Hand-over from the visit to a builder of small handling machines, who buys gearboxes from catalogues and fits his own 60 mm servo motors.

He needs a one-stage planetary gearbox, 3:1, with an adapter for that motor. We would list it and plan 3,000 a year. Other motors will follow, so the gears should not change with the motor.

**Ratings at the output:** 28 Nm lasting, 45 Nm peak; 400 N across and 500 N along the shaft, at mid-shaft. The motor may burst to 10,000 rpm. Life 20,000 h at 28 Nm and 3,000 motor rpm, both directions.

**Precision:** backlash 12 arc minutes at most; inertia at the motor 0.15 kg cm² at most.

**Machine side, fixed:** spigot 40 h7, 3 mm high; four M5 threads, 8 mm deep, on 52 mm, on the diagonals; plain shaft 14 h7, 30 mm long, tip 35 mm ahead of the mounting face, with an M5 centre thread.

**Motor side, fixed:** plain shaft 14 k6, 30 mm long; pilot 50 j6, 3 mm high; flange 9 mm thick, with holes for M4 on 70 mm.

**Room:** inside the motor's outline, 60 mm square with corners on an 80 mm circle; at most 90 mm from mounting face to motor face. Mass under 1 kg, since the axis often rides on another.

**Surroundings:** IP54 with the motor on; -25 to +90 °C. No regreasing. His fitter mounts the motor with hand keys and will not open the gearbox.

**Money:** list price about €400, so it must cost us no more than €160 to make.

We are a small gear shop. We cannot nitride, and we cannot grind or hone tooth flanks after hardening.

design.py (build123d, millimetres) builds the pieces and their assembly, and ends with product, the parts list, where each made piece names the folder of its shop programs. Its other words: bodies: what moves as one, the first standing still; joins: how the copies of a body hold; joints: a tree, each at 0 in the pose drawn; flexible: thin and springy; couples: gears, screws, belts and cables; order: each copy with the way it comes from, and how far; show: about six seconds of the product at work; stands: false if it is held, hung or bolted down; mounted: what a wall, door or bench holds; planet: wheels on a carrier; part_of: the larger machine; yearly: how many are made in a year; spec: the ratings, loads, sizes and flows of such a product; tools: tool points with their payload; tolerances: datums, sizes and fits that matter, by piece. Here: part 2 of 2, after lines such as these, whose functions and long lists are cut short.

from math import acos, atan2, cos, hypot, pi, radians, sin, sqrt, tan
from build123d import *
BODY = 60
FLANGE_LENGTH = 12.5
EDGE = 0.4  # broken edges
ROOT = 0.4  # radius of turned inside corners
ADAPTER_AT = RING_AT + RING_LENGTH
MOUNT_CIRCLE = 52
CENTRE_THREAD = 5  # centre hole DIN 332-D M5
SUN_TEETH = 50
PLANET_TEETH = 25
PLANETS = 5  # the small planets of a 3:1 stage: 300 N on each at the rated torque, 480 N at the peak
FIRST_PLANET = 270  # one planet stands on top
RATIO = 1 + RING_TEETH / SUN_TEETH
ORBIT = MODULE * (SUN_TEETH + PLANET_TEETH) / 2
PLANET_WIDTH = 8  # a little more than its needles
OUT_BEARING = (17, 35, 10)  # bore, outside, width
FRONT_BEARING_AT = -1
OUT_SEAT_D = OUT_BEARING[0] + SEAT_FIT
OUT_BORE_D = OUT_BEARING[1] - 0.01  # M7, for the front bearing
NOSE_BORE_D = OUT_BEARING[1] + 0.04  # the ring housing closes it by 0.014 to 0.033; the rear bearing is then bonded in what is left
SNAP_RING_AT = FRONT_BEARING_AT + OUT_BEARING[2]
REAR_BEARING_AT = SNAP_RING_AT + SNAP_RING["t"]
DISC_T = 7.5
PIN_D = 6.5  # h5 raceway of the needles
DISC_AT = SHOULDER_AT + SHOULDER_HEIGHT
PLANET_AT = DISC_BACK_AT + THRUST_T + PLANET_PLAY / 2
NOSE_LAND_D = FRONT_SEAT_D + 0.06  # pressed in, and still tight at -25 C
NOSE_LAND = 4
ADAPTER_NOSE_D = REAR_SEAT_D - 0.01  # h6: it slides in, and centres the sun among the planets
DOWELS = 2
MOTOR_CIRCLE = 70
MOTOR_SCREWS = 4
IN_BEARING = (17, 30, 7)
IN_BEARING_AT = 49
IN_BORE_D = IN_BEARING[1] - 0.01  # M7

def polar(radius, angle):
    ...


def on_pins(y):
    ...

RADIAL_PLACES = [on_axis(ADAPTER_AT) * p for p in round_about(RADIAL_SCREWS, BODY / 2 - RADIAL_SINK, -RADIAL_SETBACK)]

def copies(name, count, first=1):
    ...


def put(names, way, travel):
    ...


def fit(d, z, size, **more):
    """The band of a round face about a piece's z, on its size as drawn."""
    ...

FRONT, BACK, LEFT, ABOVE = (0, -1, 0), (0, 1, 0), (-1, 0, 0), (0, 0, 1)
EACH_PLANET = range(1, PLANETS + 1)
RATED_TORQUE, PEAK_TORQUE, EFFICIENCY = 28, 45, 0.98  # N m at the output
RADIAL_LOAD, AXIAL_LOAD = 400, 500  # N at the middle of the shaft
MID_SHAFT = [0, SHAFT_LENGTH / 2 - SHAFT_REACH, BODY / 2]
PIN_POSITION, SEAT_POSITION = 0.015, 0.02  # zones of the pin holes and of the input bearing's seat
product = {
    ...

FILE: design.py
    "joints": [
        {"name": "input", "type": "hinge", "on": "housing", "moves": "sun", "at": [0, IN_BEARING_AT + IN_BEARING[2] / 2, BODY / 2], "axis": BACK},
        {"name": "output", "type": "hinge", "on": "housing", "moves": "carrier", "at": [0, SNAP_RING_AT, BODY / 2], "axis": BACK},
        *[{"name": f"planet {k}", "type": "hinge", "on": "carrier", "moves": f"planet {k}", "at": list(place.position), "axis": BACK}
          for k, place in enumerate(on_pins(PLANET_AT + PLANET_WIDTH / 2), 1)],
    ],
    "couples": [
        {"follows": "output", "drive": "input", "ratio": 1 / RATIO, "between": ["Planet-1", "Sun-1"], "planet": True},
        *[{"follows": f"planet {k}", "drive": "input", "ratio": -(1 - 1 / RATIO) * SUN_TEETH / PLANET_TEETH,
           "between": [f"Planet-{k}", "Sun-1"], "planet": True} for k in EACH_PLANET],
    ],
    "order": [
        put("Output flange-1", FRONT, 30),
        put("Output snap ring-1", BACK, 20),
        put(copies("Dowel", DOWELS), BACK, 20),
        put("Ring housing-1", BACK, 20),  # turned until it drops onto the dowels, then pressed home
        *[{"group": f"planet {k}", "steps": [
            put(f"Planet pin-{k}", BACK, 20),
            put(f"Thrust washer-{PLANETS + k}", FRONT, 20),
            put(f"Needle set-{k}", FRONT, 20),  # in grease, off a loading mandrel
            put(f"Planet-{k}", FRONT, 20),
            put(f"Thrust washer-{k}", FRONT, 12),
        ]} for k in EACH_PLANET],
        {"group": "carrier", "steps": [
            put("Carrier shaft-1", FRONT, 30),
            *[put(f"@planet {k}", BACK, 12) for k in EACH_PLANET],
            put(["Output bearing outer ring-2", "Output bearing inner ring-2"], FRONT, 60),
            put("Bearing spacer-1", FRONT, 50),
        ]},
        put("@carrier", BACK, 85),  # the planets are turned into mesh, and the rear bearing slides into its compound
        put(["Output bearing outer ring-1", "Output bearing inner ring-1"], FRONT, 50),  # each ring is pressed home, the inner one last
        put("Shim washer-1", FRONT, 40),
        put("Shaft circlip-1", FRONT, 40),
        {"group": "input", "steps": [
            put("Input hub-1", BACK, 30),
            put(["Input bearing inner ring-1", "Input bearing outer ring-1"], FRONT, 25),
            put("Hub circlip-1", FRONT, 20),
            put("Sun-1", FRONT, 20),
        ]},
        {"group": "clamp", "steps": [
            put("Clamp ring-1", BACK, 20),
            put("Key screw-1", ABOVE, 15),  # with thread lock
            put("Clamp screw-1", LEFT, 25),
        ]},
        {"group": "adapter", "steps": [
            put("Motor adapter-1", BACK, 30),
            put("@input", BACK, 60),
            put("Input snap ring-1", BACK, 30),
            put("@clamp", BACK, 25),
        ]},
        put("@adapter", BACK, 30),  # after the grease; the radial screws take thread lock
        *[put(f"Radial screw-{k}", place.z_axis.direction, 15) for k, place in enumerate(RADIAL_PLACES, 1)],
        put("Access plug-1", LEFT, 12),
        *[put([f"Motor screw-{k}", f"Lock washer-{k}"], BACK, 20) for k in range(1, MOTOR_SCREWS + 1)],
    ],
    "show": [
        {"move": {"input": 360 * RATIO}, "seconds": 3, "steady": True},
        {"move": {"input": 270 * RATIO}, "seconds": 1},
        {"move": {"input": 0}, "seconds": 2},
    ],
    "tools": [{"on": "Carrier shaft-1", "at": MID_SHAFT, "payload_kg": round(RADIAL_LOAD / 9.81)}],
    # The fits that keep sun, carrier and ring on one centre line, and the pins fast
    "tolerances": {
        "Output flange": {"features": [fit(NOSE_LAND_D, FLANGE_LENGTH + NOSE_LAND / 2, "js6"),
                                       fit(OUT_BORE_D, FRONT_BEARING_AT + OUT_BEARING[2] / 2, "JS7"),
                                       fit(NOSE_BORE_D, REAR_BEARING_AT + OUT_BEARING[2] / 2, "JS6")]},
        "Motor adapter": {"datums": [[BODY / 2 - 2 * EDGE, 0, 0], [ADAPTER_NOSE_D / 2, 0, -2 * ROOT]],
                          "features": [fit(ADAPTER_NOSE_D, -2 * ROOT, "js6"),
                                       fit(IN_BORE_D, IN_BEARING_AT + IN_BEARING[2] / 2 - ADAPTER_AT, "JS7", position=SEAT_POSITION)]},
        "Carrier shaft": {"features": [fit(OUT_SEAT_D, SNAP_RING_AT, "js5"),
                                       *[{"at": [*polar(ORBIT, radians(FIRST_PLANET + 360 * k / PLANETS)), DISC_AT + DISC_T / 2],
                                          "size": "JS6", "position": PIN_POSITION} for k in range(PLANETS)]]},
        "Planet pin": {"features": [fit(PIN_D, DISC_T, "h5")]},
    },
    "stands": False,
    "mounted": ["Output flange-1"],
    "part_of": "servo axis",
    "spec": {
        "grams": 845,
        "size": [BODY, None, BODY],
        "ip": 54,  # with the motor on its face
        "mates": [["Output flange-1", f"PCD {MOUNT_CIRCLE}"], ["Motor adapter-1", f"PCD {MOTOR_CIRCLE}"],
                  ["Carrier shaft-1", f"M{CENTRE_THREAD}"]],
        # The motor is the user's: "rated" is what the gearbox takes at its input for the rated output
        "work": [{"drive": "input", "by": "motor", "out": "output", "travel": 360 / RATIO, "newtons": 1000 * RATED_TORQUE,
                  "rated": 1000 * RATED_TORQUE / RATIO / EFFICIENCY}],
        "loads": [{"joint": "output", "newton_metres": PEAK_TORQUE},
                  {"on": "Carrier shaft-1", "newtons": RADIAL_LOAD, "way": [0, 0, -1], "at": MID_SHAFT},
                  {"on": "Carrier shaft-1", "newtons": AXIAL_LOAD, "way": BACK, "at": MID_SHAFT}],
    },
}
